Firms that weld sheet-metal parts in small batches need a six-axis laser welding robot arm that stands on the floor beside a fixture and reaches all round it. The operator runs it two shifts a day and repairs it with its own fitters. They must be able to change the laser cable without disturbing the other lines, and to clean the window nearest the weld at the machine. Lines must not hang where they can catch on fixtures. The arm must hold its position when power fails.

Controller, laser source and amplifiers stand in a separate cabinet. The floor takes M20 anchors. The laser cable is given: 6.2 mm armoured fibre from a source of up to 1.5 kW, with a QBH plug.

We need 200 a year. The maker is a jobbing foundry and machine shop. It cuts straight gears but cannot generate or lap curved gear flanks, and it has no tooling for large series.

| Item | Target or limit |
|---|---|
| Load at the tool mount | 20 kg, centred 100 mm ahead of the mount and 100 mm off its axis |
| Reach, first axis to wrist centre | at least 1,600 mm |
| Turn about the vertical | at least 300° |
| Speed | three main axes 150°/s, wrist axes 300°/s |
| Repeatability | ±0.1 mm |
| Nozzle gap | about 1 mm, held over 40 mm of height error, at 120 mm/s |
| Welding gas | nitrogen, 10 bar |
| Supply | 200 V three-phase, 1 kW on average |
| Base | at most 1.1 m square |
| Mass, complete | at most 600 kg |
| Laser cable | bend radius at least 62 mm, twist at most 110° per metre |

## Design

**What 20 kg at full stretch asks**

The load's centre lies up to 224 mm from the wrist centre (200 mm ahead, 100 mm aside). I estimate 51 kg for the upper arm, 28 for the elbow, 22 for the forearm and 4 for the wrist. Held out level:

- J2: 9.81 × (51×0.40 + 28×0.91 + 22×1.36 + 4×1.66 + 20×1.89) = 1,180 N m
- J3: 9.81 × (28×0.12 + 22×0.57 + 4×0.87 + 20×1.10) = 406 N m
- J4 and J5: 20 × 9.81 × 0.224 = 44 N m; J6: 20 N m

The laser tool weighs about 5 kg, so normal work is far lighter.

**An arm on a small base**

A gantry that covers 1.6 m all round is a frame over 3.2 m wide; the floor gives us 1.1 m. A jointed arm fits. J2 stands 150 mm ahead of J1, the upper arm is 790 mm, and the forearm is 835 mm long with a 250 mm offset. That reaches 150 + 790 + √(835² + 250²) = 1,812 mm.

The base cannot stand free. Its weight rights it with 530 × 9.81 × 0.5 = 2.6 kN m, while J2's peak tilts it with about 3.3 kN m. Four M20 anchors hold it, reached through capped holes in the 25.4 mm deck.

**Six joints, six motors**

| Axis | Reduction | Holding, N m | Rated, N m | Speed, °/s | Brake at joint, N m |
|---|---|---|---|---|---|
| J1 | 134 | 0 | 980 | 195 | 2,680 |
| J2 | 161 | 1,180 | 1,225 | 175 | 3,220 |
| J3 | 141 | 406 | 412 | 180 | 1,410 |
| J4 | 68 | 44 | 90 | 360 | 164 |
| J5 | 75 | 44 | 62 | 360 | 112 |
| J6 | 49 | 20 | 40 | 550 | 73 |

Rated torque is motor torque × ratio × efficiency; for J2, 9.5 × 161 × 0.8. A balancing spring on J2 would ease its motor, but on estimated masses the motor holds the arm without one, so I leave out its pivots and wear.

J1 to J3 use bought cycloidal reducers, whose main bearings also carry the links. J1's is hollow, so that the lines rise through a 64 mm bore; its motor stands 130 mm aside and drives through a spur pair.

**Keeping the passage free to the tool**

Lines outside the forearm would catch, so J4 turns on a hollow spindle with a 50 mm passage. A motor on that axis would block it. J4's motor therefore hangs below and drives a 30:1 hypoid ring through spur gears.

J5 and J6 could be driven from behind the elbow by long tubes round the passage. Two small motors beside the passage are simpler, and load J3 with only 2 × 1.4 × 9.81 × 0.53 = 15 N m. Each drives a long pinion shaft in a one-sided wrist limb. J5's motion also turns J6; the controller cancels this.

The hypoid and bevel sets are bought lapped, and chosen shims set their backlash. J4's two angular bearings are preloaded over a spacer ground for each set. I estimate 4.7 kN cold and 25,000 h of life, to be tested.

**Following the sheet**

Correcting a 1 mm gap with J2 and J3 means moving the whole arm. A short slide moves only the head. Its 2 mm ball screw gives 5,000/60 × 2 = 167 mm/s, and I rate it at 150. The drive's 380 N limit acts 70 mm from the beam: 26.6 N m on a rail block that bears 57.8. The nozzle itself is the capacitive gap sensor.

At 10 bar a 2 mm protective window would see about 44 MPa, too near what silica bears. The lower window is 5 mm thick and sees 7 MPa. It sits in a drawer, so it comes out without touching the lenses.

**Iron to the elbow, aluminium beyond**

The upper arm is a box about 102 by 91 mm with 7 mm walls. Under the stretched load its bending drops the wrist by 740 N m × 0.6 m / (170 GPa × 3.7×10⁻⁶ m⁴) × 1.26 m = 0.9 mm. Aluminium would give 2.2 mm, so it is ductile iron. Foot and turret are grey iron. Elbow, forearm and wrist are A356, because their weight loads J2 and J3.

At 200 a year, sand casting suits these hollow shapes: patterns with mostly 1.2° of draft, about 3 mm of stock on machined faces, and cores for the rooms. Frame parts are sawn or laser-cut and welded. Guards and cable brackets are bent sheet; the gearbox cover and motor plates are milled. Spur gears are hobbed and case hardened.

**Ends of travel**

J1, J2 and J3 end on 25 mm steel pins with polyurethane sleeves. J1's pin meets a soft steel horn. At full speed and stretch, 20 kg brings about 1,100 J. The horn starts to bend at 355 MPa × 32 × 19² / 4 / 51 mm = 20 kN and hardens toward an estimated 31 kN, 156 mm from the axis. It therefore needs 13° or more to take this, and is then changed. Whether the pin could ride over it is to be tested, and is likely: 1,100 J at 20 to 31 kN push the horn 55 to 35 mm over, on a lever of 51 mm. J2 and J3 have only the sleeves: their pins bear the motors' peak torque, but not a crash at full speed. Safety-rated limits in the controller therefore slow and stop all six axes before their ends. J1's range ends 20° short of its horn, but its motor's peak torque needs at least 1,100 / 2,450 = 0.45 rad, or 26°, to stop it, so J1 must slow within its range. The stopping angles of all six axes have still to be worked out. The model that follows doesn't have the fibre's longer loop in the foot, J6's smaller range or the guards over the loops; these, the stopping angles, the weight of cables and hoses, the crash load on the wrist's gears and the buyer's answer on the bow hold up its release.

**Fibre, hoses and cables**

Motor lines and tool lines have separate loops in the foot for J1's turn. Past the turret they share one sleeve up the arm. The motor lines then cross behind the elbow in a loop of their own. Fibre, water, gas, the cables of slide and sensor, and the lines of J5 and J6 run through J4 and the forearm. A flat bow beside the wrist gives slack for J5 and J6. It stands about 220 mm to the side. Lines can still catch there, and at the loops outside shoulder and elbow.

The fibre lies still between its clamp and plug. The sleeve zips open, to let the fibre be changed alone. A bow wide enough to spare it everywhere would stand out much farther.

**Building and repairing it**

The frame is welded and painted. Turret, J1 reducer and foot are joined on the bench and bolted on as one piece, then come J2, the upper arm with the J3 reducer already on it, and the elbow. The J4 gear case and the complete wrist are also bench-built units. Tool, lines and covers follow, then grease, oil and zero-setting at pin holes and notches. Gear rooms have plugs for filling and draining.

**Check against the brief**

- Load 20 kg: to be tested. On estimated masses every motor holds it, but J2 has only 45 N m and J3 only 6 N m left at full stretch, before the weight of cables and hoses. That must be added before release; if it takes up the rest, J2 needs the spring and J3 a larger motor. J4 and J5 see the full 44 N m that the wrist is allowed.
- Reach: met, 1,812 mm for 1,600. Turn: **missed** with the fibre in. J1 turns 300°, but the fibre's present loop in the foot bears only 2 × 110 × 1.1 = 242°; the 300° asked for depend on the longer loop named below.
- Speeds: met as top speeds, 175°/s at the slowest main axis and 360°/s at the slowest wrist axis. J5 and J6 cannot both run at their top speeds, but can both run at 300°/s. Lifting 20 kg at full stretch at 150°/s takes 1,180 × 2.62 / 0.8 = 3.9 kW from J2's motor, more than the 3 kW it gives continuously, and 406 × 2.62 / 0.8 = 1.33 kW from J3's, which gives 1.2 kW, so this holds for short moves only and is to be tested.
- Repeatability: **missed** when the load on J4 or J5 changes sides, otherwise to be tested. At J5, 0.06 mm of backlash at the ring's 50 mm radius moves the nozzle, 362 mm out, by 0.4 mm; J4 does nearly as much with the wrist bent. Both need sets with less play, or paths that keep their load on one side.
- Height following: met on travel, 50 mm between the switches for 40, and on speed, 150 mm/s for 120. Holding the gap is to be tested.
- Gas: the window's strength is met, 7 MPa where silica bears about 50; tightness is to be tested.
- Supply: 200 V met; average power to be tested.
- Base: met, 1,000 mm square for 1,100. Mass: met, about 530 kg for 600.
- Power failure: met; every brake exceeds its holding torque.
- Two shifts a day: only J4's bearings have an estimated life; those of the reducers, gear sets and slide have to be worked out.
- Laser of 1.5 kW: water cools the plug but not the head, whose heating must be reckoned too.
- Window service: met by the drawer. Changing the fibre alone: to be tested; the sleeve zips open, but in the foot the fibre must be drawn through a braid, and in J4 and the forearm through a sleeve out of reach. If its 19 mm plug sticks there, both must be wider.
- Lines that cannot catch: **missed** at the bow beside the wrist and at the loops outside shoulder and elbow. Sheet guards must enclose the two loops through all of J2's and J3's travel; still open are their room beside the swinging links and their weight on J2 and J3. The bow has no cheap cure: can the buyer keep fixtures clear of it?
- Fibre bend: **missed** at the ends of travel. I estimate 57 mm in the foot, reckoned for 170° of J1 each way, and 30 mm beside the head with J6 at −270°. J6's range must shrink until the fibre keeps 62 mm there; how far has to be worked out.
- Fibre twist: **missed** in the foot. J1 is held to ±150°, the least that gives the turn asked for, but over 1.1 m this is still about 136° per metre. The foot's loop must grow to 150 / 110 = 1.37 m and bend no tighter than 62 mm, which may take a larger foot. In the arm, J4's 200° and J6's 270°, turned the same way, would be about 245° per metre over 1.92 m, so the controller keeps their sum within 110 × 1.92 = 211°. Both sums count on a twist spread evenly from clamp to clamp, which is to be tested. The fibre counts as a wearing part.

Other trade-offs: with the head upright, the controller keeps it off the forearm from J5 −75°, and the arm off the base past J2 130°. There is no breakaway mount, so the load that a crash of the head puts on the wrist's gears must be found before release, and J4 to J6 have no hard stops. The tool flange has its own hole pattern, so other tools need an adapter. The aluminium castings need an outside T6 treatment. The first iron castings should be sectioned.

design.py (build123d, millimetres) builds the pieces and their assembly, and ends with product, the parts list, where each made piece names the folder of its shop programs. Its other words: bodies: what moves as one, the first standing still; joins: how the copies of a body hold; joints: a tree, each at 0 in the pose drawn; stops: copies that meet at the end of a range; couples: gears, screws, belts and cables; order: each copy with the way it comes from, and how far; show: about six seconds of the product at work; stands: false if it is held, hung or bolted down; mounted: what a wall, door or bench holds; yearly: how many are made in a year; spec: the ratings, loads, sizes and flows of such a product; drives: what moves each axis; tools: tool points with their payload; harnesses: wires and cables with their ends, holds and runs, cut to length; tolerances: datums, sizes and fits that matter, by piece. Part 1 of 6:

FILE: design.py
"""Six-axis laser robot: a hollow-wrist 20 kg arm on a steel base, with a height slide and a fibre-laser head."""

import math
from functools import cache
from typing import NamedTuple

from build123d import *


# Each link has its own frame: x forward, z up. A level is a height on FLAT, a distance to the
# robot's right (the side of the upper arm) on SIDE, and a distance forward on FRONT.
FLAT, SIDE, FRONT = Plane.XY, Plane.XZ, Plane.YZ
CENTRE = (0, 0)
DRAFT = 1.2
STOCK = 3  # machining allowance on castings
DRILL_POINT = math.tan(math.radians(20))  # height over radius of a 140 degree point
LEAD_IN = 0.5  # chamfer on bores, pilots and shaft ends
PILOT_PLAY = 0.04  # comes off the male part
PRESS = 0.02  # interference at bearing rings and dowels
RUN_PLAY = 0.1  # between the fixed and the moving part of a bought unit
DOWEL_TIGHT, DOWEL_FREE = 5 - PRESS, 5.03
SHEET = 3.04
O_RING_SUNK = 0.8  # the middle of a 2 mm cord below its face: squeezed by 20%
SEAT_OVER = 0.04  # the middle of H8 on the reducers' seats
NIP = 0.3  # a clamping piece stands so far off its host, so that its screws bear on the bearing's ring
FINE_NIP = 0.01  # a ring stands so far proud where the piece that clamps it must also seat on its host
SHIM = 0.5  # chosen from 0.35 to 0.65 to set a gear set's backlash
MARK = 6  # the width of the zero marks and of the blade that drops into both of a pair
WASHER = {6: (6.4, 12, 1.6), 8: (8.4, 16, 1.6)}  # ISO 7089
PITCH = {3: 0.5, 4: 0.7, 5: 0.8, 6: 1, 8: 1.25, 10: 1.5, 12: 1.75, 16: 2}
CLEARANCE = {3: 3.4, 4: 4.5, 5: 5.5, 6: 6.6, 8: 9, 10: 11, 12: 13.5, 16: 18}
HEAD = {3: 5.5, 4: 7, 5: 8.5, 6: 10, 8: 13, 10: 16, 12: 18, 16: 24}  # ISO 4762
SOCKET = {3: 2.5, 4: 3, 5: 4, 6: 5, 8: 6, 10: 8, 12: 10, 16: 14}
COUNTERBORE = {3: 6.5, 4: 8, 5: 10, 6: 11, 8: 15, 10: 18, 12: 20, 16: 30}
KEY = {9: (3, 1.4), 10: (3, 1.4), 12: (4, 1.8), 14: (5, 2.3), 19: (6, 2.8), 20: (6, 2.8), 24: (8, 3.3)}  # DIN 6885: width, depth in the hub


# ---------------------------------------------------------------- kinds of feature


class Pocket(NamedTuple):
    """A milled face or pocket: all inside the corners (u, v, radius) goes, from start down to floor."""

    plane: Plane
    corners: list
    start: float
    floor: float


class Bore(NamedTuple):
    """A stepped bore from the face at start; steps are (diameter, level at which it ends), and the first so many have a lead-in of this edge, but for the sharp ones."""

    plane: Plane
    centre: tuple
    start: float
    steps: list
    through: bool = False
    lead_ins: int = 5
    sharp: tuple = ()
    edge: float = LEAD_IN


class Holes(NamedTuple):
    """Like holes from start to end. kind: plain, clear (for a screw of size d), sunk, tapped or reamed; seat: the floor of a counterbore; wide: its diameter, if not the usual one."""

    plane: Plane
    spots: list
    start: float
    end: float
    d: float
    kind: str
    through: bool = True
    seat: float | None = None
    pitch: float | None = None
    wide: float | None = None


class Groove(NamedTuple):
    """The groove for an O-ring of bore d and 2 mm cord, in a face whose metal lies toward way."""

    d: float
    face: float
    way: int
    plane: Plane = FLAT
    centre: tuple = CENTRE

    @property
    def radii(self):
        return self.d / 2 - 0.4, self.d / 2 + 2.4

    @property
    def floor(self):
        return self.face + self.way * 2 * O_RING_SUNK


class Round(NamedTuple):
    """A turned shape along z from start; steps are (diameter, end), or (first diameter, last diameter, end) for a cone."""

    start: float
    outside: list
    inside: list = []
    edge: float = LEAD_IN

    @property
    def end(self):
        return self.outside[-1][-1]


class Flap(NamedTuple):
    """A flange folded up by an angle, or down by a negative one, from the edge a to b of a blank; its corners and holes count along that edge and on from the bend."""

    a: tuple
    b: tuple
    high: float
    holes: list = []
    corner: float = 4
    angle: float = 90

    @property
    def corners(self):
        long = math.dist(self.a, self.b)
        return [(0, 0, 0), (long, 0, 0), (long, self.high, self.corner), (0, self.high, self.corner)]


class Blank(NamedTuple):
    """A laser-cut piece on z = 0, bent at a radius of one thickness; holes are (spots, diameter)."""

    thick: float
    corners: list
    holes: list = []
    windows: list = []
    flaps: list = []


class Gear(NamedTuple):
    module: float
    teeth: int
    start: float
    end: float

    @property
    def tip(self):
        return self.module * (self.teeth + 2)

    @property
    def backlash(self):
        return 0.05 * self.module


class Hypoid(NamedTuple):
    """A high-ratio hypoid set: a pinion of so many starts passes the ring's axis at an offset and works so deep in its face, from radius inner to outer."""

    starts: int
    teeth: int
    offset: float
    inner: float
    outer: float
    tip: float
    deep: float

    @property
    def ratio(self):
        return self.teeth // self.starts

    @property
    def reach(self):
        """Along the pinion, from the middle of the mesh to abreast of the ring's axis."""
        return math.sqrt((self.inner + self.outer) ** 2 / 4 - self.offset ** 2)

    @property
    def stand_off(self):
        """From the pinion's axis to the tips of the ring's teeth."""
        return self.tip / 2 - self.deep

    @property
    def lead(self):
        return 2 * math.pi * abs(self.offset) / (self.ratio - 2 * self.reach / (self.tip - self.deep))


class Servo(NamedTuple):
    """A servo motor: its flange lies on z = 0 and its keyed shaft points to +z."""

    frame: float
    length: float
    cap: float
    flange: float
    pilot: float
    circle: float
    screw: int
    shaft: int
    collar: float
    reach: float
    end_screw: int
    plug: float  # the power socket on its side; 0 if both sockets are in the rear face
    corner: float


def polar(radius, angle, centre=CENTRE):
    return centre[0] + radius * math.cos(math.radians(angle)), centre[1] + radius * math.sin(math.radians(angle))


def circle_of(d, count, first=0.0, centre=CENTRE):
    return [polar(d / 2, first + 360 * k / count, centre) for k in range(count)]


def groups_of(d, first, spread):
    """Three groups of holes between the cranks of a cycloidal reducer."""
    return [polar(d / 2, first + 120 * k + turn) for k in range(3) for turn in spread]


def grid(us, vs):
    return [(u, v) for u in us for v in vs]


def box(u0, u1, v0, v1, r=0.0):
    return [(u0, v0, r), (u1, v0, r), (u1, v1, r), (u0, v1, r)]


def square(side, r=0.0, centre=CENTRE):
    return box(centre[0] - side / 2, centre[0] + side / 2, centre[1] - side / 2, centre[1] + side / 2, r)


def octagon(flats, r=0.0, centre=CENTRE):
    return [(*p, r) for p in circle_of(flats / math.cos(math.pi / 8), 8, 22.5, centre)]


def sector(inner, outer, first, last, r, centre=CENTRE):
    angles = [first + (last - first) * k / 4 for k in range(5)]
    return [(*polar(radius, a, centre), r if a in (angles[0], angles[-1]) else 0.9 * inner) for radius, run in ((outer, angles), (inner, angles[::-1])) for a in run]


def spoke(inner, outer, angle, wide, r=0.0, centre=CENTRE):
    return [(*polar(wide / 2, angle + turn, polar(radius, angle, centre)), r) for radius, turn in ((inner, -90), (outer, -90), (outer, 90), (inner, 90))]


def zero_mark(plane, centre, angle, inner, outer, face, floor):
    """A notch in a link's rim; it lines up with that of the next link when their axis is at 0."""
    return Pocket(plane, spoke(inner, outer, angle, MARK, 2.9, centre), face, floor)


def tapped(plane, spots, start, end, d, through=False, **more):
    return Holes(plane, spots, start, end, d, "tapped", through, **more)


def clear(plane, spots, start, end, d, seat=None):
    return Holes(plane, spots, start, end, d, "clear", True, seat)


def port(plane, spot, face, inside):
    """A spot-faced thread for a screw plug, and the passage from it to a gear room."""
    way = math.copysign(1, inside - face)
    return tapped(plane, [spot], face, face + 17 * way, 12, seat=face + 2 * way, pitch=1.5), Holes(plane, [spot], face + 17 * way, inside, 8, "plain", False)


def male(d, pitch, start, end):
    """An outer thread on the z axis."""
    return {"male": True, "d": d, "pitch": pitch, "from": [0, 0, start], "to": [0, 0, end]}


def nut_thread(d, pitch, start, end):
    return {**male(d, pitch, start, end), "male": False}


def motor_spots(motor, centre):
    return circle_of(motor.circle, 4, 45, centre)


def centre_distance(a, b):
    return a.module * (a.teeth + b.teeth) / 2


# ---------------------------------------------------------------- axes and pose

J2_AT = (150, 525)  # forward of J1, above the foot's underside
UPPER_ARM = 790
ELBOW_OFFSET = 250
FOREARM = 835
FLANGE_AT = 100
PASSAGE = 50  # through J4 and J6
POSE_J2, POSE_J3, POSE_J5 = -43, 46, 43
POSE_J6 = 100  # at its zero the slide's motor points to the open side of the wrist
J1_RANGE, J2_RANGE, J3_RANGE = (-150, 150), (-100, 160), (-190, 72)  # J1 ends 20 degrees short of its horn, to spare the fibre
MITRE = 45  # of the tool bracket
J3_AT, J4_AT, J5_AT = (0, UPPER_ARM), (0, ELBOW_OFFSET), (FOREARM, 0)

STOP_D, STOP_SOCKET, STOP_SLEEVE, STOP_HIGH, OVERRUN = 25, 30, 31, 22, 2  # overrun: degrees past the range
STOP_PIN = Round(-STOP_SOCKET, [(STOP_D + 2 * PRESS, STOP_HIGH), (STOP_D + 3, STOP_HIGH + 3)])
STOP_PIN_THREAD = tapped(FLAT, [CENTRE], STOP_PIN.end, STOP_PIN.end - 14, 8)  # for a puller


def stop_socket(plane, spot, face, way):
    return Bore(plane, spot, face, [(STOP_D, face + way * STOP_SOCKET)])


def stop_angle(radius):
    """From the middle of a stop pin at the end of the range to the lug's face."""
    return OVERRUN + math.degrees(math.asin(STOP_SLEEVE / 2 / radius))


# ---------------------------------------------------------------- motors and gears

BIG = Servo(frame=130, length=198, cap=36, flange=12, pilot=110, circle=145, screw=8, shaft=24, collar=8, reach=50, end_screw=10, plug=21, corner=38)
MEDIUM = Servo(frame=100, length=135, cap=30, flange=10, pilot=80, circle=115, screw=6, shaft=19, collar=6, reach=35, end_screw=6, plug=21, corner=29)
SMALL = Servo(frame=70, length=115, cap=24, flange=8, pilot=50, circle=80, screw=5, shaft=14, collar=4, reach=30, end_screw=6, plug=18, corner=20)
TINY = Servo(frame=55, length=103, cap=20, flange=6, pilot=40, circle=63, screw=4, shaft=9, collar=4, reach=22, end_screw=4, plug=0, corner=6.5)
LIGHT = TINY._replace(plug=15)
J1_PINION, J1_WHEEL = Gear(2, 28, 31, 50.5), Gear(2, 102, 335, 351)
J4_PINION, J4_WHEEL = Gear(1.5, 22, 16.5, 30.5), Gear(1.5, 50, 108, 120)
WRIST_PINION, WRIST_WHEEL = Gear(1, 20, 12, 22.5), Gear(1, 25, 549.5, 557.5)
BEVEL_MODULE, BEVEL_SMALL, BEVEL_LARGE, BEVEL_FACE, BEVEL_BACKLASH = 2, 20, 39, 7, 0.015  # shimmed to 2.6 arcmin of play at the flange
J1_REDUCTION, J2_REDUCTION, J3_REDUCTION = 36.75, 161, 141
J4_HYPOID, J5_HYPOID, J6_HYPOID = Hypoid(2, 60, -36, 54, 70, 21, 2.5), Hypoid(1, 60, -27, 44, 57, 15.6, 1.8), Hypoid(2, 40, 15, 27, 38, 13.6, 1.8)

# ---------------------------------------------------------------- base

BASE, SKIRT_HIGH, SKIRT_THICK = 1000, 80, 6.35
RELIEF_LONG, RELIEF_HIGH = 580, 22
PLATE = 25.4  # deck and anchor plates
ANCHOR_PLATE, ANCHOR_HOLE, ANCHOR_INSET = 160, 22, 25  # M20 floor anchors, a socket's room from the beam
BEAM_WIDE, BEAM_HIGH, BEAM_WALL = 60, 40, 4
INSIDE = BASE - 2 * SKIRT_THICK
CROSS_BEAM_LONG, CROSS_BEAM_AT = INSIDE - 2 * BEAM_WIDE, 100
DECK, DECK_CHAMFER = 986, 6
DECK_TOP = 2 * PLATE + BEAM_HIGH
PAD, PAD_THICK = 356, 19.05
FOOT_SPOTS = grid((-149, 149), (-149, 149))
ANCHOR_AT, ANCHOR_WAY = (INSIDE - ANCHOR_PLATE) / 2, 50  # drill and socket reach each anchor through the deck, under a flush cap
ANCHOR_SPOTS = grid((ANCHOR_INSET - ANCHOR_AT, ANCHOR_AT - ANCHOR_INSET), (-ANCHOR_AT, ANCHOR_AT))
FOOT_DOWEL, FOOT_DOWEL_SUNK, FOOT_DOWEL_SPOTS = (12, 60), 22, [(118, 156), (-118, -156)]
DECK_THREADS = tapped(FLAT, FOOT_SPOTS, PLATE, 0, 16, True)
DECK_DOWELS = Holes(FLAT, FOOT_DOWEL_SPOTS, PLATE, 0, FOOT_DOWEL[0] - PRESS, "reamed")
DECK_CAP_SEATS = [Bore(FLAT, spot, PLATE, [(ANCHOR_WAY + 4, PLATE - 2)]) for spot in ANCHOR_SPOTS]

# ---------------------------------------------------------------- foot and J1

FOOT, FOOT_FLANGE, FOOT_CORNER, FOOT_HIGH, FOOT_CEILING = 343, 25, 31, 232, 209
CORNER_PAD = [(167, 86, 5), (167, 167, 17), (86, 167, 5)]
FOOT_LOW_R, FOOT_TOP_R, FOOT_WALL = 170, 146, 12
FOOT_SEAT, TURRET_UNDER, TURRET_TOP = 240, 312, 385
J1_CARRIER, J1_CASE, J1_SPIGOT, PILOT_DEEP = 176, 246, 212, 4  # RV-120C class
J1_PIPE = 70
J1_MOTOR_ANGLE = 99
J1_MOTOR_AT = polar(centre_distance(J1_PINION, J1_WHEEL), J1_MOTOR_ANGLE)
J1_CARRIER_SPOTS = groups_of(142, 0, (-22, 0, 22))
J1_CASE_SPOTS = circle_of(230, 16, J1_MOTOR_ANGLE + 11.25)[1:-1]  # none beside the pinion
J1_PIPE_SPOTS = circle_of(88, 4, 45)
J1_STOP_R, J1_STOP_ANGLE, HORN_SEAT = 156, -11, 222
HORN_AT, HORN_THICK, HORN_SOLE = round(-polar(J1_STOP_R, J1_STOP_ANGLE)[1]), 32, 18
HORN_SIDE = [(54, HORN_SEAT, 0), (54, HORN_SEAT + HORN_SOLE, 2), (9.5, HORN_SEAT + HORN_SOLE, 8), (9.5, TURRET_UNDER - 4, 2)]
STOP_HORN = [(HORN_AT + side * y, z, r) for side in (1, -1) for y, z, r in HORN_SIDE[::side]]
STOP_POST, HORN_SPOTS = box(-171, -120, HORN_AT - 58, HORN_AT + 58, 8), grid((-154,), (HORN_AT - 38, HORN_AT + 38))
HORN_HOLES = clear(FLAT, HORN_SPOTS, HORN_SEAT + HORN_SOLE, HORN_SEAT, 12)
PANEL_AT, PANEL_WINDOW = -168, box(-78, 78, 44, 160, 10)
PANEL_SPOTS = grid((-85, 85), (40, 102, 164))

FOOT_SOLE = Pocket(FLAT, square(480), -STOCK - 1, 0)
FOOT_INNER_FACE = Bore(FLAT, CENTRE, FOOT_CEILING - STOCK, [(170, FOOT_CEILING), (J1_PIPE + 5.2, FOOT_CEILING + 2 * O_RING_SUNK)], lead_ins=1)
FOOT_PIPE_THREADS = tapped(FLAT, J1_PIPE_SPOTS, FOOT_SEAT - PILOT_DEEP, FOOT_CEILING, 6, True)
FOOT_TOP_FACE = Pocket(FLAT, box(-112, 160, -160, 160), FOOT_SEAT + STOCK, FOOT_SEAT)
FOOT_HORN_SEAT = Pocket(FLAT, box(-240, -135, -140, 160), FOOT_HIGH, HORN_SEAT)
FOOT_HORN_THREADS = tapped(FLAT, HORN_SPOTS, HORN_SEAT, HORN_SEAT - 25, 12)
FOOT_PILOT = Bore(FLAT, CENTRE, FOOT_SEAT, [(J1_CARRIER + SEAT_OVER, FOOT_SEAT - PILOT_DEEP), (J1_PIPE, FOOT_CEILING - STOCK)], True)
FOOT_CARRIER_HOLES = clear(FLAT, J1_CARRIER_SPOTS, FOOT_SEAT - PILOT_DEEP, FOOT_CEILING, 12)
FOOT_BOLT_HOLES = clear(FLAT, FOOT_SPOTS, FOOT_CORNER, 0, 16, seat=20)
FOOT_DOWELS = Holes(FLAT, FOOT_DOWEL_SPOTS, FOOT_CORNER, 0, FOOT_DOWEL[0] + 0.03, "reamed")
FOOT_EYE_THREADS = tapped(FLAT, grid((-155, 155), (-118, 118)), FOOT_CORNER, 0, 12, True)  # four DIN 580 eye bolts lift the arm with its base
FOOT_ZERO_HOLE = Holes(FLAT, [polar(133, -60)], FOOT_HIGH, FOOT_HIGH - 10, 6, "reamed", False)  # a pin drops in through the turret's lug with J1 at 0
FOOT_PANEL_FACE = Pocket(FRONT, box(-150, 150, 28, 230), PANEL_AT - 8, PANEL_AT)
FOOT_PANEL_THREADS = tapped(FRONT, PANEL_SPOTS, PANEL_AT, PANEL_AT + 11, 5)

CABLE_PIPE = Round(FOOT_CEILING - 5, [(102, FOOT_CEILING), (J1_PIPE - PILOT_PLAY, TURRET_TOP + 1)], [(68, 64, FOOT_CEILING), (64, TURRET_TOP + 1)])
CABLE_PIPE_HOLES = clear(FLAT, J1_PIPE_SPOTS, CABLE_PIPE.start, FOOT_CEILING, 6)
CENTRE_BEARING_AT, J1_SEAL_AT = 355, 368
CENTRE_GEAR = Round(J1_WHEEL.start, [(J1_WHEEL.tip, J1_WHEEL.end), (88, CENTRE_BEARING_AT)], [(82, CENTRE_BEARING_AT)])
CENTRE_GEAR_HOLES = clear(FLAT, circle_of(108, 6), J1_WHEEL.end, J1_WHEEL.start, 6, seat=344)
J1_PINION_BLANK = Round(BIG.collar, [(42, J1_PINION.start), (J1_PINION.tip, J1_PINION.end)], [(BIG.shaft, J1_PINION.end)])

# ---------------------------------------------------------------- turret and J2

TURRET_R, APRON_AT = 148, 364
J2_MOTOR_FACE, J2_CASE_FACE, J2_OUTPUT = -10, 85, 116
J2_CARRIER, J2_CASE, J2_SPIGOT, J2_RIM = 160, 221, 184, 14  # RV-125N class
J2_CASE_SPOTS = circle_of(204, 16, 11.25)
J2_CARRIER_SPOTS = groups_of(122, 15, (-28.5, -9.5, 9.5, 28.5)) + groups_of(70, 15, (0,))
J2_STOP_R, J2_STOP_ANGLE = 140, 240
J2_STOP_AT = polar(J2_STOP_R, J2_STOP_ANGLE, J2_AT)
J2_STOP_WEB = [(47, 340, 6), (110, 340, 6), (126, 470, 6), (47, 485, 6)]  # ties the pin's socket to the bowl above and the disc below
LIFTING_PAD_TOP = 651
UPRIGHT = [(44, 306, 4), (190, 306, 4), (192, 348, 20), (258, 428, 40), (274, 520, 60), (252, 622, 45), (60, 622, 50), (22, 540, 90), (44, 430, 60)]
RIDGE = box(-91, 50, 305, TURRET_TOP + 7, 8)
CABLE_WELL = [(-49, -100, 6), (41, -100, 6), (41, 12, 0), (62, 12, 4), (62, 52, 6), (-49, 52, 6)]
POCKET_ROOF = J2_AT[1] - J2_SPIGOT / 2 - 11  # leaves a wall under the J2 grease room
UPRIGHT_POCKET = [(64, 380, 8), (122, 380, 10), (130, 356, 8), (182, 356, 12), (231, POCKET_ROOF, 10), (64, POCKET_ROOF, 10)]
APRON_SPOTS = grid((-120,), (-22, -52))
APRON_RIB, APRON_RIB_END = box(-132, -106, 334, APRON_AT + STOCK + 1, 4), 62
CLAMP_PITCH, CLAMP_EAR, CLAMP_LOW, CLAMP_MID = 40, 6, 16, 22
BRACKET_PITCH, BRACKET_TOE, BRACKET_CLAMP = 32, 20, 55
MOTOR_BRACKET_AT, PAD_BRACKET_AT = (-44, 28), (-114, 45)
CABLE_WELL_FLOOR, WELL_CLAMP_ANGLE = TURRET_TOP - 1, -106
WELL_CLAMP_AT = polar(72, WELL_CLAMP_ANGLE)  # low and far out: the lines leave the J1 pipe in one wide arc, and pass under the arm when it leans back


def toe_spots(centre, turn=0):
    """The two screws of a cable bracket."""
    return [polar(side * BRACKET_PITCH / 2, turn + 90, polar(-BRACKET_TOE, turn, centre)) for side in (-1, 1)]


PAD_BRACKET_THREADS = tapped(FLAT, toe_spots(PAD_BRACKET_AT, 90), PAD_THICK, PAD_THICK - 11, 5)

TURRET_SOLE = Pocket(FLAT, box(-220, 260, -220, 270), TURRET_UNDER - 2 * STOCK, TURRET_UNDER)
TURRET_GEAR_ROOM = Bore(FLAT, CENTRE, TURRET_UNDER, [(J1_SPIGOT + SEAT_OVER, 354), (100, CENTRE_BEARING_AT + 10), (92, J1_SEAL_AT), (85, J1_SEAL_AT + 8), (76, TURRET_TOP)], True)  # the 6816's still ring slides in, H7
TURRET_CASE_THREADS = tapped(FLAT, J1_CASE_SPOTS, TURRET_UNDER, TURRET_UNDER + 20, 10)
TURRET_TOOLING_HOLES = clear(FLAT, circle_of(274, 3, 35), TURRET_UNDER, 349, 6)
TURRET_TOP_FACE = Pocket(FLAT, box(-160, 120, 44, 270), TURRET_TOP + 8, TURRET_TOP)
TURRET_BRACKET_FACE = TURRET_TOP_FACE._replace(corners=box(-130, -36, -150, 270))
TURRET_MOTOR_SEAT = Bore(FLAT, J1_MOTOR_AT, TURRET_TOP, [(BIG.pilot, TURRET_TOP - 7), (66, 318)])
TURRET_MOTOR_THREADS = tapped(FLAT, motor_spots(BIG, J1_MOTOR_AT), TURRET_TOP, TURRET_TOP - 16, 8)
TURRET_BRACKET_THREADS = tapped(FLAT, toe_spots(MOTOR_BRACKET_AT), TURRET_TOP, TURRET_TOP - 11, 5)
TURRET_CLAMP_THREADS = tapped(FLAT, circle_of(CLAMP_PITCH, 2, WELL_CLAMP_ANGLE + 90, WELL_CLAMP_AT), CABLE_WELL_FLOOR, CABLE_WELL_FLOOR - 12, 5)
TURRET_APRON_FACE = Pocket(FLAT, [(-190, 10, 0), (-190, -150, 0), (-36, -150, 0), (-36, -86, 10), (-94, -86, 0), (-94, 10, 10)], APRON_AT + 14, APRON_AT)
TURRET_APRON_THREADS = tapped(FLAT, APRON_SPOTS, APRON_AT, APRON_AT - 11, 5)
TURRET_J1_STOP_SOCKET = stop_socket(FLAT, polar(J1_STOP_R, J1_STOP_ANGLE), TURRET_UNDER, 1)
TURRET_ZERO_HOLE = FOOT_ZERO_HOLE._replace(start=TURRET_UNDER, end=349, through=True)
TURRET_EYE_THREAD = tapped(FLAT, [(J2_AT[0], -56)], LIFTING_PAD_TOP, LIFTING_PAD_TOP - 22, 12)  # for a DIN 580 eye bolt
TURRET_LUG_FACE, RIDGE_FACE = 146, 83
TURRET_RIDGE_THREADS = tapped(SIDE, grid((8, 32), (376,)), RIDGE_FACE, RIDGE_FACE - 10, 6)  # for equipment
TURRET_LUG_THREAD = tapped(SIDE, [(66, 328)], TURRET_LUG_FACE, TURRET_LUG_FACE - 12, 8)
TURRET_CASE_FACE = Pocket(SIDE, box(-40, 340, 378, 710), J2_CASE_FACE + STOCK, J2_CASE_FACE)
TURRET_REDUCER_SEAT = Bore(SIDE, J2_AT, J2_CASE_FACE, [(J2_SPIGOT + SEAT_OVER, 34)])
TURRET_J2_THREADS = tapped(SIDE, [(J2_AT[0] + u, J2_AT[1] + v) for u, v in J2_CASE_SPOTS], J2_CASE_FACE, J2_CASE_FACE - 20, 10)
TURRET_J2_STOP_SOCKET = stop_socket(SIDE, J2_STOP_AT, J2_CASE_FACE, -1)
TURRET_J2_MARK = zero_mark(SIDE, J2_AT, 0, 112, 122, J2_CASE_FACE, J2_CASE_FACE - 6)
TURRET_J2_MOTOR_FACE = Pocket(SIDE, box(0, 300, 440, 660), J2_MOTOR_FACE - STOCK, J2_MOTOR_FACE)
TURRET_J2_MOTOR_SEAT = Bore(SIDE, J2_AT, J2_MOTOR_FACE, [(BIG.pilot, 16)], True)
TURRET_PORTS = [port(FLAT, (-74, -13), TURRET_TOP, 353), port(SIDE, (J1_MOTOR_AT[0], 332), -198, -159), port(SIDE, polar(80, 90, J2_AT), J2_MOTOR_FACE, 35)]  # grease: J1 out and in, J2 out
TURRET_J2_MOTOR_THREADS = tapped(SIDE, motor_spots(BIG, J2_AT), J2_MOTOR_FACE, J2_MOTOR_FACE + 16, 8)

# ---------------------------------------------------------------- upper arm

ARM_PARTING, ARM_WALL = 128, 7
HUB_R, HUB_EDGE, HUB_RIM, HUB_FLOOR = 120, 95, 185, 138
TIP_R, TIP_FACE, TIP_RIM, TIP_FLOOR = 74, 105, 180, 168
BEAM_INNER, BEAM_OUTER, GUARD_AT = 113, 204, 208
# height, half width, inner and outer level, and the outer chamfer's width and depth
ARM_ROWS = [(45, 108, 113, 150, 30, 14), (102, 92, 113, 184, 58, 40), (222, 57, BEAM_INNER, BEAM_OUTER, 9, 9),
            (675, 51, BEAM_INNER, BEAM_OUTER, 9, 9), (722, 60, 111, 186, 24, 28), (UPPER_ARM, 71, 109, 178, 22, 22)]
ARM_ROOM_ROWS = [(132, 72, 121, 180, 46, 30), (222, 50, 120, 197, 6, 6), (672, 44, 120, 197, 6, 6), (692, 47, 120, 189, 15, 16)]  # an even wall, also round the corners
DISH = [(-77, -77, 76), (77, -77, 76), (77, 84, 65), (-77, 84, 65)]  # the upper corners leave the rim a wall that fills
CORE_HOLES, CORE_PLUG = grid((8,), (230, 415, 600)), 52
GUARD_SPOTS = grid((-8, 24), (230, 600))
J3_CASE_FACE, J3_MOTOR_FACE = 82, 10
J3_CARRIER, J3_CASE, J3_SPIGOT, J3_RIM = 112, 156, 130, 19  # RV-42N class
J3_OUTPUT = TIP_FACE + PILOT_DEEP
J3_CARRIER_SPOTS = groups_of(84, 90, (-25, 0, 25))
J3_CASE_SPOTS = circle_of(144, 16, 11.25)
J3_STOP_R, J3_STOP_ANGLE = 110, 20
J2_STOP_LUG = sector(116, 152, J2_STOP_ANGLE + J2_RANGE[1] + stop_angle(J2_STOP_R) - 360, J2_STOP_ANGLE + J2_RANGE[0] - stop_angle(J2_STOP_R), 4)
J3_STOP_LUG = sector(94, 122, J3_STOP_ANGLE - J3_RANGE[0] + stop_angle(J3_STOP_R), J3_STOP_ANGLE - J3_RANGE[1] - stop_angle(J3_STOP_R) + 360, 4, J3_AT)

ARM_HUB_FACE = Pocket(SIDE, square(400), HUB_EDGE - STOCK, HUB_EDGE)
ARM_HUB_SEAT = Bore(SIDE, CENTRE, HUB_EDGE, [(J2_CASE + 4, J2_OUTPUT - PILOT_DEEP), (J2_CARRIER + SEAT_OVER, J2_OUTPUT), (40, J2_OUTPUT + 6)])
ARM_GATE_FLAT = Pocket(SIDE, box(-60, 60, -HUB_R - 22, 0.5 - HUB_R), HUB_EDGE - STOCK, 143)  # where the gate was
ARM_TIP_FACE = Pocket(SIDE, [(x, UPPER_ARM + z, r) for x, z, r in ((-150, 150, 0), (-150, 44, 0), (-40, -78, 30), (150, -78, 0), (150, 150, 0))], TIP_FACE - STOCK, TIP_FACE)
ARM_MARKS = [zero_mark(SIDE, CENTRE, 0, 115, 125, HUB_EDGE, HUB_EDGE + 6), zero_mark(SIDE, J3_AT, 90, 81, 91, TIP_FACE, TIP_FACE + 6)]
ARM_TIP_SEAT = Bore(SIDE, J3_AT, TIP_FACE, [(J3_CARRIER + SEAT_OVER, J3_OUTPUT), (56, 150)])
ARM_TIP_THREADS = tapped(SIDE, [(u, UPPER_ARM + v) for u, v in J3_CARRIER_SPOTS], J3_OUTPUT, J3_OUTPUT + 18, 8)
ARM_PLUG_SEATS = [Bore(SIDE, spot, BEAM_INNER, [(CORE_PLUG, BEAM_INNER + ARM_WALL + 1)], True) for spot in CORE_HOLES]
ARM_HUB_HOLES = clear(SIDE, J2_CARRIER_SPOTS, HUB_FLOOR, J2_OUTPUT, 10, seat=HUB_FLOOR - 2)
CRANK_ANGLES, CRANK_R, CRANK_BOSS = (75, 195, 315), 56, HUB_FLOOR + 8
ARM_BOSS_THREADS = tapped(SIDE, [polar(CRANK_R, angle) for angle in CRANK_ANGLES], CRANK_BOSS, CRANK_BOSS - 12, 8)  # for handling the arm
ARM_HUB_PORT = tapped(SIDE, [CENTRE], HUB_FLOOR + 8, J2_OUTPUT + 6, 12, True, seat=HUB_FLOOR + 6, pitch=1.5)
ARM_TIP_PORT = tapped(SIDE, [J3_AT], TIP_FLOOR, 150, 12, True, seat=TIP_FLOOR - 4, pitch=1.5)
ARM_GUARD_FACE = Pocket(SIDE, box(-80, 80, 170, 660), GUARD_AT + STOCK, GUARD_AT)
ARM_GUARD_THREADS = tapped(SIDE, GUARD_SPOTS, GUARD_AT, BEAM_OUTER - ARM_WALL, 6, True)

# ---------------------------------------------------------------- elbow housing and J4

ELBOW_PARTING = 12
CHEEK = [(-92, -92, 85), (104, -84, 30), (186, 44, 14), (186, 102, 12), (50, 98, 0), (-72, 88, 14), (-96, 30, 60)]
CHEEK_POCKET = [(64, -60, 5), (88, -60, 6), (172, 68, 15), (172, 90, 8), (26, 84, 6), (68, 54, 40), (86, 18, 40), (86, -12, 5), (101, -14, 6), (98, -31, 6), (80, -31, 5)]
GEARBOX, GEARBOX_REAR, GEARBOX_FRONT, GEARBOX_ROOM = 176, 80, 222, 146
GEARBOX_UNDER = ELBOW_OFFSET - GEARBOX / 2
J4_REAR_BEARING, J4_FRONT_BEARING, J4_BEARING = 152, 199, (85, 110, 13)  # 71817
J4_SHAFT_AT = (140, -J4_HYPOID.offset)
J4_MOTOR_AT = (J4_SHAFT_AT[0], J4_SHAFT_AT[1] + centre_distance(J4_PINION, J4_WHEEL))
GEAR_CASE_UNDER, J4_MOTOR_FACE = 100, 90
GEAR_CASE_SPOTS = grid((99, 181), (12, 60))  # each leaves a land for the sealant beside the wheel's room
GEAR_CASE_DOWEL_SPOTS = [(112, 70), (168, 6)]
J4_PLATE_SPOTS, J4_PLATE_DOWEL_SPOTS = grid((99, 181), (98,)), grid((98, 182), (79,))
COVER_THICK, COVER_SPOTS = 8, circle_of(168, 8, 22.5, J4_AT)
J3_STOP_AT = polar(J3_STOP_R, J3_STOP_ANGLE)
ELBOW_GUARD_SPOTS = [(102, -60), (92, -22)]
WRIST_BUNDLE, MOTOR_BUNDLE, TOOL_BUNDLE, ARM_BUNDLE = 10, 14, 18, 22  # across the lines of the wrist's two motors, those of four motors, the tool's lines, and the one sleeve that takes both along the arm

ELBOW_CASE_FACE = Pocket(SIDE, box(-130, 170, -130, 130), J3_CASE_FACE + STOCK, J3_CASE_FACE)
ELBOW_REDUCER_SEAT = Bore(SIDE, CENTRE, J3_CASE_FACE, [(J3_SPIGOT + SEAT_OVER, 40), (MEDIUM.pilot, J3_MOTOR_FACE - STOCK)], True)
ELBOW_STOP_SOCKET = stop_socket(SIDE, J3_STOP_AT, J3_CASE_FACE, -1)
ELBOW_J3_MARK = zero_mark(SIDE, CENTRE, 90, 81, 97, J3_CASE_FACE, J3_CASE_FACE - 6)
ELBOW_J4_MARK = zero_mark(FRONT, J4_AT, 180, 62, 84, GEARBOX_FRONT, GEARBOX_FRONT - 3)
ELBOW_MOTOR_FACE = Pocket(SIDE, box(-170, 170, -170, 145), J3_MOTOR_FACE - STOCK, J3_MOTOR_FACE)
ELBOW_CASE_HOLES = clear(SIDE, J3_CASE_SPOTS, J3_MOTOR_FACE, J3_CASE_FACE, 6, seat=36)._replace(wide=13)
ELBOW_MOTOR_THREADS = tapped(SIDE, motor_spots(MEDIUM, CENTRE), J3_MOTOR_FACE, J3_MOTOR_FACE + 13, 6)
CHEEK_BRACKET_AT = (-106, 12)
ELBOW_BRACKET_THREADS = tapped(SIDE, toe_spots(CHEEK_BRACKET_AT, 180), J3_MOTOR_FACE, J3_MOTOR_FACE + 11, 5)
ELBOW_J3_PORT = port(SIDE, (-59, 0), J3_MOTOR_FACE, 44)
ELBOW_GUARD_THREADS = tapped(SIDE, ELBOW_GUARD_SPOTS, ELBOW_PARTING, ELBOW_PARTING + 13, 6)
ELBOW_SIGHT_PORT = tapped(SIDE, [(102, ELBOW_OFFSET)], -GEARBOX / 2, -GEARBOX_ROOM / 2 + 1, 12, True, seat=-GEARBOX / 2 + 1, pitch=1.5)
ELBOW_FILL_PORT = tapped(FLAT, [(130, 7)], ELBOW_OFFSET + GEARBOX / 2 + 3, ELBOW_OFFSET + GEARBOX_ROOM / 2 - 1, 12, True, seat=ELBOW_OFFSET + GEARBOX / 2 - 1, pitch=1.5)
EQUIPMENT_PADS, CHEEK_BOSSES = [(-34, 98), (30, 103.5)], [(124, -2), (144, 10)]  # the pads' places and heights
ELBOW_EQUIPMENT_THREADS = [tapped(FLAT, grid((x,), (-26, -54)), top, top - 10, 6) for x, top in EQUIPMENT_PADS]
ELBOW_BOSS_THREADS = tapped(SIDE, CHEEK_BOSSES, J3_CASE_FACE, J3_CASE_FACE - 10, 5)
ELBOW_SIDE_THREADS = tapped(SIDE, grid((102,), (ELBOW_OFFSET - 15, ELBOW_OFFSET, ELBOW_OFFSET + 15)), GEARBOX / 2, GEARBOX / 2 - 8, 5)
ELBOW_REAR_FACE = Pocket(FRONT, box(-140, 140, 150, 390), GEARBOX_REAR - STOCK, GEARBOX_REAR)
ELBOW_REAR_SEAT = Bore(FRONT, J4_AT, J4_REAR_BEARING - STOCK, [(GEARBOX_ROOM - 6, J4_REAR_BEARING), (J4_BEARING[1] - PRESS, J4_REAR_BEARING + 13)], sharp=(0,))  # faces the wall beside the pinion
ELBOW_COVER_THREADS = tapped(FRONT, COVER_SPOTS, GEARBOX_REAR, GEARBOX_REAR + 11, 5)
ELBOW_FRONT_FACE = Pocket(FRONT, box(-140, 140, 120, 390), GEARBOX_FRONT + STOCK, GEARBOX_FRONT)
ELBOW_FRONT_SEAT = Bore(FRONT, J4_AT, GEARBOX_FRONT, [(115, J4_FRONT_BEARING + 14), (J4_BEARING[1] - PRESS, J4_FRONT_BEARING), (104, J4_REAR_BEARING + 12)], True)
ELBOW_CASE_PAD = Pocket(SIDE, box(40, 250, GEARBOX_UNDER - 22, GEARBOX_UNDER), -90, J3_MOTOR_FACE)
# The oil runs from the hypoid room round the pinion and through a hole in its floor into a relief over the bearings, and past them through two holes to the spur gears and the drain.
OIL_WAY, OIL_WAY_CIRCLE = 6, 53
ELBOW_PAD_RELIEF = Bore(FLAT, J4_SHAFT_AT, GEARBOX_UNDER, [(OIL_WAY_CIRCLE + OIL_WAY, GEARBOX_UNDER + 3)], sharp=(0,))
ELBOW_PINION_WAY = Holes(FLAT, [J4_SHAFT_AT], GEARBOX_UNDER, 202, J4_HYPOID.tip + 4, "plain")
ELBOW_OIL_WAY = Holes(FLAT, [polar(25, -90, J4_SHAFT_AT)], GEARBOX_UNDER, 180, OIL_WAY, "plain")
ELBOW_PAD_DOWELS = Holes(FLAT, GEAR_CASE_DOWEL_SPOTS, GEARBOX_UNDER, GEARBOX_UNDER + 8, DOWEL_FREE, "reamed", False)
ELBOW_PAD_THREADS = [tapped(FLAT, spots, GEARBOX_UNDER, GEARBOX_UNDER + 18, 6, wet) for spots, wet in ((GEAR_CASE_SPOTS[:1], True), (GEAR_CASE_SPOTS[1:], False))]  # thread lock seals the one that opens into the oil

GEARBOX_COVER = octagon(GEARBOX, 8, J4_AT)
COVER_BOSS, COVER_INSIDE = GEARBOX_ROOM - 6, GEARBOX_REAR + 6  # keeps the bracket's threads out of the oil
GEARBOX_COVER_GROOVE = Groove(153, GEARBOX_REAR, -1, FRONT, J4_AT)
GEARBOX_COVER_SEAT = Bore(FRONT, J4_AT, GEARBOX_REAR - COVER_THICK, [(68, GEARBOX_REAR - 1), (60, COVER_INSIDE)], True)
GEARBOX_COVER_HOLES = clear(FRONT, COVER_SPOTS, GEARBOX_REAR - COVER_THICK, GEARBOX_REAR, 5, seat=GEARBOX_REAR - 3)
ELBOW_BRACKET_TURN, ELBOW_CLAMP_TILT = 55, 30  # over the spindle's mouth, clear of the tool's lines, and leaning toward the motors
ELBOW_BRACKET_AT = polar(22, ELBOW_BRACKET_TURN - 90, polar(34, ELBOW_BRACKET_TURN, J4_AT))
GEARBOX_COVER_THREADS = tapped(FRONT, toe_spots(ELBOW_BRACKET_AT, ELBOW_BRACKET_TURN + 180), GEARBOX_REAR - COVER_THICK, GEARBOX_REAR + 0.5, 5)
FOREARM_REAR, J4_RING_BACK, J4_RING_SEAT = GEARBOX_FRONT + 2, 120, J4_REAR_BEARING - SHIM
SPINDLE_SPOTS = circle_of(71, 8, 22.5)
SPINDLE = Round(GEARBOX_REAR - COVER_THICK - 1, [(55 - PILOT_PLAY, J4_RING_SEAT + NIP), (J4_BEARING[0] + PRESS, J4_FRONT_BEARING + 13), (95 - PILOT_PLAY, FOREARM_REAR + PILOT_DEEP)],
                [(PASSAGE, FOREARM_REAR + PILOT_DEEP)])
J4_EASE = 0.04  # the spacer is so much longer than the housing's web: it gives back part of what press fits and screws take, and leaves the pair its preload
SPINDLE_SPACER = Round(J4_REAR_BEARING + J4_BEARING[2] - J4_EASE, [(93, J4_FRONT_BEARING)], [(J4_BEARING[0] + 0.2, J4_FRONT_BEARING)], 0.3)  # takes the screws' clamping force past the balls
SPINDLE_HOLES = clear(FLAT, SPINDLE_SPOTS, SPINDLE.end, J4_RING_SEAT, 8)
GEAR_CASE = [(91, -8, 8), (189, -8, 8), (189, 130, 30), (91, 130, 30)]
J4_UPPER_BEARING, J4_LOWER_BEARING, PINION_BEARING, PINION_BALL = GEARBOX_UNDER - 12, 124, (17, 40, 12), 7  # 7203, back to back; peak torque bends the shank with 150 MPa
BEARING_NUT = (10, 18, 5.2)
GEAR_CASE_WHEEL_ROOM = Bore(FLAT, J4_SHAFT_AT, GEAR_CASE_UNDER, [(81, J4_LOWER_BEARING - 1), (PINION_BEARING[1], J4_LOWER_BEARING + PINION_BEARING[2]), (34, J4_UPPER_BEARING + 1)], True)
GEAR_CASE_PINION_ROOM = Pocket(FLAT, box(J4_MOTOR_AT[0] - 22, J4_MOTOR_AT[0] + 22, 62, J4_MOTOR_AT[1] + 22, 16), GEAR_CASE_UNDER, 131)
GEAR_CASE_UPPER_SEAT = Bore(FLAT, J4_SHAFT_AT, GEARBOX_UNDER, [(PINION_BEARING[1], J4_UPPER_BEARING)])  # both still rings slide in, H7, and the nut draws them against the web between them
GEAR_CASE_OIL_WAYS = Holes(FLAT, circle_of(OIL_WAY_CIRCLE, 2, 0, J4_SHAFT_AT), GEARBOX_UNDER, J4_LOWER_BEARING - 1, OIL_WAY, "plain")
GEAR_CASE_GROOVE = Groove(63, GEARBOX_UNDER, -1, FLAT, J4_SHAFT_AT)
GEAR_CASE_HOLES = clear(FLAT, GEAR_CASE_SPOTS, GEAR_CASE_UNDER, GEARBOX_UNDER, 6)
GEAR_CASE_THREADS = tapped(FLAT, J4_PLATE_SPOTS, GEAR_CASE_UNDER, GEAR_CASE_UNDER + 13, 6)
GEAR_CASE_DOWELS = Holes(FLAT, GEAR_CASE_DOWEL_SPOTS, GEARBOX_UNDER, GEARBOX_UNDER - 8, DOWEL_TIGHT, "reamed", False)
GEAR_CASE_PLATE_DOWELS = Holes(FLAT, J4_PLATE_DOWEL_SPOTS, GEAR_CASE_UNDER, GEAR_CASE_UNDER + 8, DOWEL_TIGHT, "reamed", False)

J4_PLATE_DOWELS = Holes(FLAT, J4_PLATE_DOWEL_SPOTS, J4_MOTOR_FACE, GEAR_CASE_UNDER, DOWEL_FREE, "reamed")
J4_PLATE_DRAIN = tapped(FLAT, [(J4_SHAFT_AT[0], 12)], J4_MOTOR_FACE, GEAR_CASE_UNDER, 12, True, pitch=1.5)
J4_PLATE_SEAT = Bore(FLAT, J4_MOTOR_AT, J4_MOTOR_FACE, [(SMALL.pilot, GEAR_CASE_UNDER)], True)
J4_PLATE_HOLES = clear(FLAT, GEAR_CASE_SPOTS + J4_PLATE_SPOTS, J4_MOTOR_FACE, GEAR_CASE_UNDER, 6)
J4_PLATE_THREADS = tapped(FLAT, motor_spots(SMALL, J4_MOTOR_AT), J4_MOTOR_FACE, GEAR_CASE_UNDER, 5, True)
J4_PINION_BLANK = Round(SMALL.collar, [(26, J4_PINION.start), (J4_PINION.tip, J4_PINION.end)], [(SMALL.shaft, J4_PINION.end)])
J4_WHEEL_BLANK = Round(J4_WHEEL.start, [(J4_WHEEL.tip, J4_WHEEL.end), (24, J4_LOWER_BEARING)], [(12, J4_LOWER_BEARING)])

# ---------------------------------------------------------------- forearm

FOREARM_FRONT, WRIST_REAR, BOSS_FRONT = 535, 543, 617
FLANK, BACK, BELLY, CROWN = 102, 48, -82, 60  # the section: toward the motors, away from them, below and above the axis
FLANK_R, BACK_R = 30, 26
SWELL_FROM, SWELL_TO, NECK = 246, 366, 54  # the neck swells into the full section
BAY_FACE, BAY_REAR, BAY_LOW, BAY_HIGH = 62, 300, -70.5, 46.5
BAY_WINDOW = box(330, FOREARM_FRONT + 20, BAY_LOW, BAY_HIGH, 14)
BAY_SPOTS, BAY_REAR_SPOTS = grid((366, 436, 506), (-75.5, 52.5)), grid((318,), (-34, 22))
WRIST_BOLT_SPOTS = [(-17, 44), (26, 38), (26, -50), (-10, -62)]
WRIST_DOWEL_SPOTS = [(5, 44), (9, -60)]
FOREARM_PIPE = Round(400, [(53.4, WRIST_REAR + 48), (53.4, 54.08, WRIST_REAR + 50), (54.08, BOSS_FRONT), (62, BOSS_FRONT + 4)], [(PASSAGE, BOSS_FRONT), (PASSAGE, 56, BOSS_FRONT + 4)])

FOREARM_REAR_FACE = Pocket(FRONT, square(300), FOREARM_REAR - STOCK, FOREARM_REAR)
FOREARM_PILOT = Bore(FRONT, CENTRE, FOREARM_REAR, [(95, FOREARM_REAR + PILOT_DEEP), (PASSAGE, 262)], True)
FOREARM_MARK = zero_mark(FRONT, CENTRE, 180, 62, 72, FOREARM_REAR, FOREARM_REAR + 6)
FOREARM_GROOVES = [Groove(d, FOREARM_REAR + PILOT_DEEP, 1, FRONT) for d in (54, 85)]  # inside and outside the screws
FOREARM_REAR_THREADS = tapped(FRONT, SPINDLE_SPOTS, FOREARM_REAR + PILOT_DEEP, FOREARM_REAR + PILOT_DEEP + 20, 8)
FOREARM_FRONT_FACE = Pocket(FRONT, square(260), FOREARM_FRONT + STOCK, FOREARM_FRONT)
FOREARM_PIPE_SEAT = Bore(FRONT, CENTRE, FOREARM_FRONT, [(54, 506)], True)
FOREARM_FRONT_THREADS = tapped(FRONT, WRIST_BOLT_SPOTS, FOREARM_FRONT, FOREARM_FRONT - 21, 8)
FOREARM_DOWELS = Holes(FRONT, WRIST_DOWEL_SPOTS, FOREARM_FRONT, FOREARM_FRONT - 10, DOWEL_FREE, "reamed", False)
FOREARM_BAY_FACE = Pocket(SIDE, box(BAY_REAR, 600, -140, 120), BAY_FACE + 20, BAY_FACE)
FOREARM_BAY_THREADS = tapped(SIDE, BAY_SPOTS + BAY_REAR_SPOTS, BAY_FACE, BAY_FACE - 10, 4)
FOREARM_PAD_TOP = CROWN + 1.5
FOREARM_PAD_THREADS = tapped(FLAT, grid((445, 500), (-36, 8)), FOREARM_PAD_TOP, FOREARM_PAD_TOP - 9, 6)  # for equipment
MOTOR_COVER_FACE = Pocket(SIDE, box(250, 600, -140, 120), BAY_FACE - STOCK, BAY_FACE)
MOTOR_COVER_ENDS = [Pocket(SIDE, box(x0, x1, -110, 90), FLANK + 1, BAY_FACE - 0.5) for x0, x1 in ((BAY_REAR - 22, BAY_REAR + 0.5), (FOREARM_FRONT - 0.5, FOREARM_FRONT + 24))]
MOTOR_COVER_NOTCHES = [Pocket(SIDE, box(FOREARM_FRONT - 12, FOREARM_FRONT + 12, z0, z1, 6), BAY_FACE, 92) for z0, z1 in ((43, 75), (-98, -68))]
MOTOR_COVER_HOLES = clear(SIDE, BAY_SPOTS, FLANK, BAY_FACE, 4, seat=BAY_FACE + 22)
MOTOR_COVER_REAR_HOLES = clear(SIDE, BAY_REAR_SPOTS, FLANK, BAY_FACE, 4, seat=BAY_FACE + 17)

# ---------------------------------------------------------------- wrist

LIMB_INNER, LIMB_PARTING, LIMB_R = 53, 72, 76
LIMB = [(480, BELLY, 36), (FOREARM + LIMB_R, -LIMB_R, LIMB_R - 1), (FOREARM + LIMB_R, LIMB_R + 18, LIMB_R - 1), (715, 48, 120), (BOSS_FRONT + 8, CROWN, 100), (480, CROWN, 36)]
J5_SHAFT_LEVEL, SHAFT_LEVEL = 80.5, 82  # of the hypoid pinions; that of J6 slides in over the teeth of the J5 ring
J5_SHAFT_AT, J6_SHAFT_AT = (-J5_SHAFT_LEVEL, J5_HYPOID.offset), (-SHAFT_LEVEL, J6_HYPOID.offset)
J5_MOTOR_ANGLE = -37
J5_MOTOR_AT = polar(centre_distance(WRIST_PINION, WRIST_WHEEL), J5_MOTOR_ANGLE, J5_SHAFT_AT)
J6_MOTOR_AT = polar(centre_distance(WRIST_PINION, WRIST_WHEEL), 0, J6_SHAFT_AT)
# Each hypoid pinion is one piece with its shaft. A needle bearing carries it next to the mesh, a thrust pair behind that bears on a steel spacer that grows as the shaft does, and a floating bearing steadies the wheel.
# The wheel's nut clamps the inner rings over a sleeve, and the keeper plate the outer rings over a tube. J5's rated torque bends the journal with 88 MPa.
KEEPER_AT, TAIL_BEARING_AT, TAIL_BEARING = 564, 565, (10, 26, 8)  # 6000
SHAFT_BEARING_AT, SHAFT_BEARING = 660, (12, 32, 10)  # a matched pair of 7201, face to face, takes the pinion's thrust both ways, 2 kN at J5's rated torque
SHAFT_FRONT_BEARING, NEEDLE_BEARING = 759, (16, 24, 13)  # RNA4901, on the pinion's hardened journal
SHAFT_SHOULDER, NEEDLE_SHOULDER = SHAFT_BEARING_AT + 2 * SHAFT_BEARING[2], SHAFT_FRONT_BEARING + NEEDLE_BEARING[2]
SPACER_SEAT = 722
NEEDLE_SPACER = Round(SHAFT_SHOULDER, [(SHAFT_BEARING[1] - RUN_PLAY, SHAFT_SHOULDER + 2), (SHAFT_BEARING[1] - RUN_PLAY, 31.2, SHAFT_SHOULDER + 3), (31.2, SPACER_SEAT), (25.5, SHAFT_FRONT_BEARING - NIP)],
                      [(25, SHAFT_SHOULDER + 1), (21.5, SHAFT_FRONT_BEARING - NIP)], 0.3)  # shuts the needle bearing in
SHAFT_SLEEVE = Round(TAIL_BEARING_AT + TAIL_BEARING[2], [(16, SHAFT_BEARING_AT)], [(SHAFT_BEARING[0], SHAFT_BEARING_AT)], 0.3)
BEARING_TUBE = Round(KEEPER_AT, [(SHAFT_BEARING[1] - PILOT_PLAY, SHAFT_BEARING_AT)],
                     [(TAIL_BEARING[1] + 0.02, KEEPER_AT + 12), (TAIL_BEARING[1] + 0.02, 25, KEEPER_AT + 14), (25, SHAFT_BEARING_AT)], 0.3)  # aluminium, so that it grows with the limb
KEEPER_SPOTS = [(-SHAFT_LEVEL, J5_HYPOID.offset - 22), (-SHAFT_LEVEL, J6_HYPOID.offset + 22), *grid((-SHAFT_LEVEL - 8, 8 - SHAFT_LEVEL), ((J5_HYPOID.offset + J6_HYPOID.offset) / 2,))]
WRIST_PLATE_SPOTS = [(-72, 50), (-70, -74)]
J5_BEARING_AT, J6_BEARING_AT, CROSS_ROLLER = 57, 52, (70, 86, 8)  # RA7008
WRIST_FLOOR = J5_BEARING_AT + CROSS_ROLLER[2]
WELL_FLOOR, J5_RING_SEAT, BEVEL_RING_SEAT = WRIST_FLOOR - NIP, WRIST_FLOOR + SHIM, J6_BEARING_AT - SHIM
RETAINER_SPOTS, BEVEL_RING_SPOTS, J5_RING_CIRCLE = circle_of(95, 8, 22.5), circle_of(62.5, 6), 58.5
J5_RING_SPOTS, J5_RING_DOWEL_SPOTS = circle_of(J5_RING_CIRCLE, 8, 22.5), circle_of(J5_RING_CIRCLE, 1, 180)
LID_SLANT, LID_LEVEL = 6, 89.5
LID = Plane(Pos(FOREARM, -LID_LEVEL, 0) * Rot(0, 0, LID_SLANT) * SIDE.location)  # the slanted face under the wrist cover
LID_UPRIGHT = Plane(LID.location.inverse() * Pos(FOREARM, 0, 0) * SIDE.location)  # square to J5, seen from that face
LID_R, LID_TIP, LID_FLAT, LID_TOP = 70, 114, 43, 105
LID_SPOTS = [polar(64.5, a) for a in (-100, -35, 35, 100)] + [(-78, 34), (-78, -6), (-100, -6)]
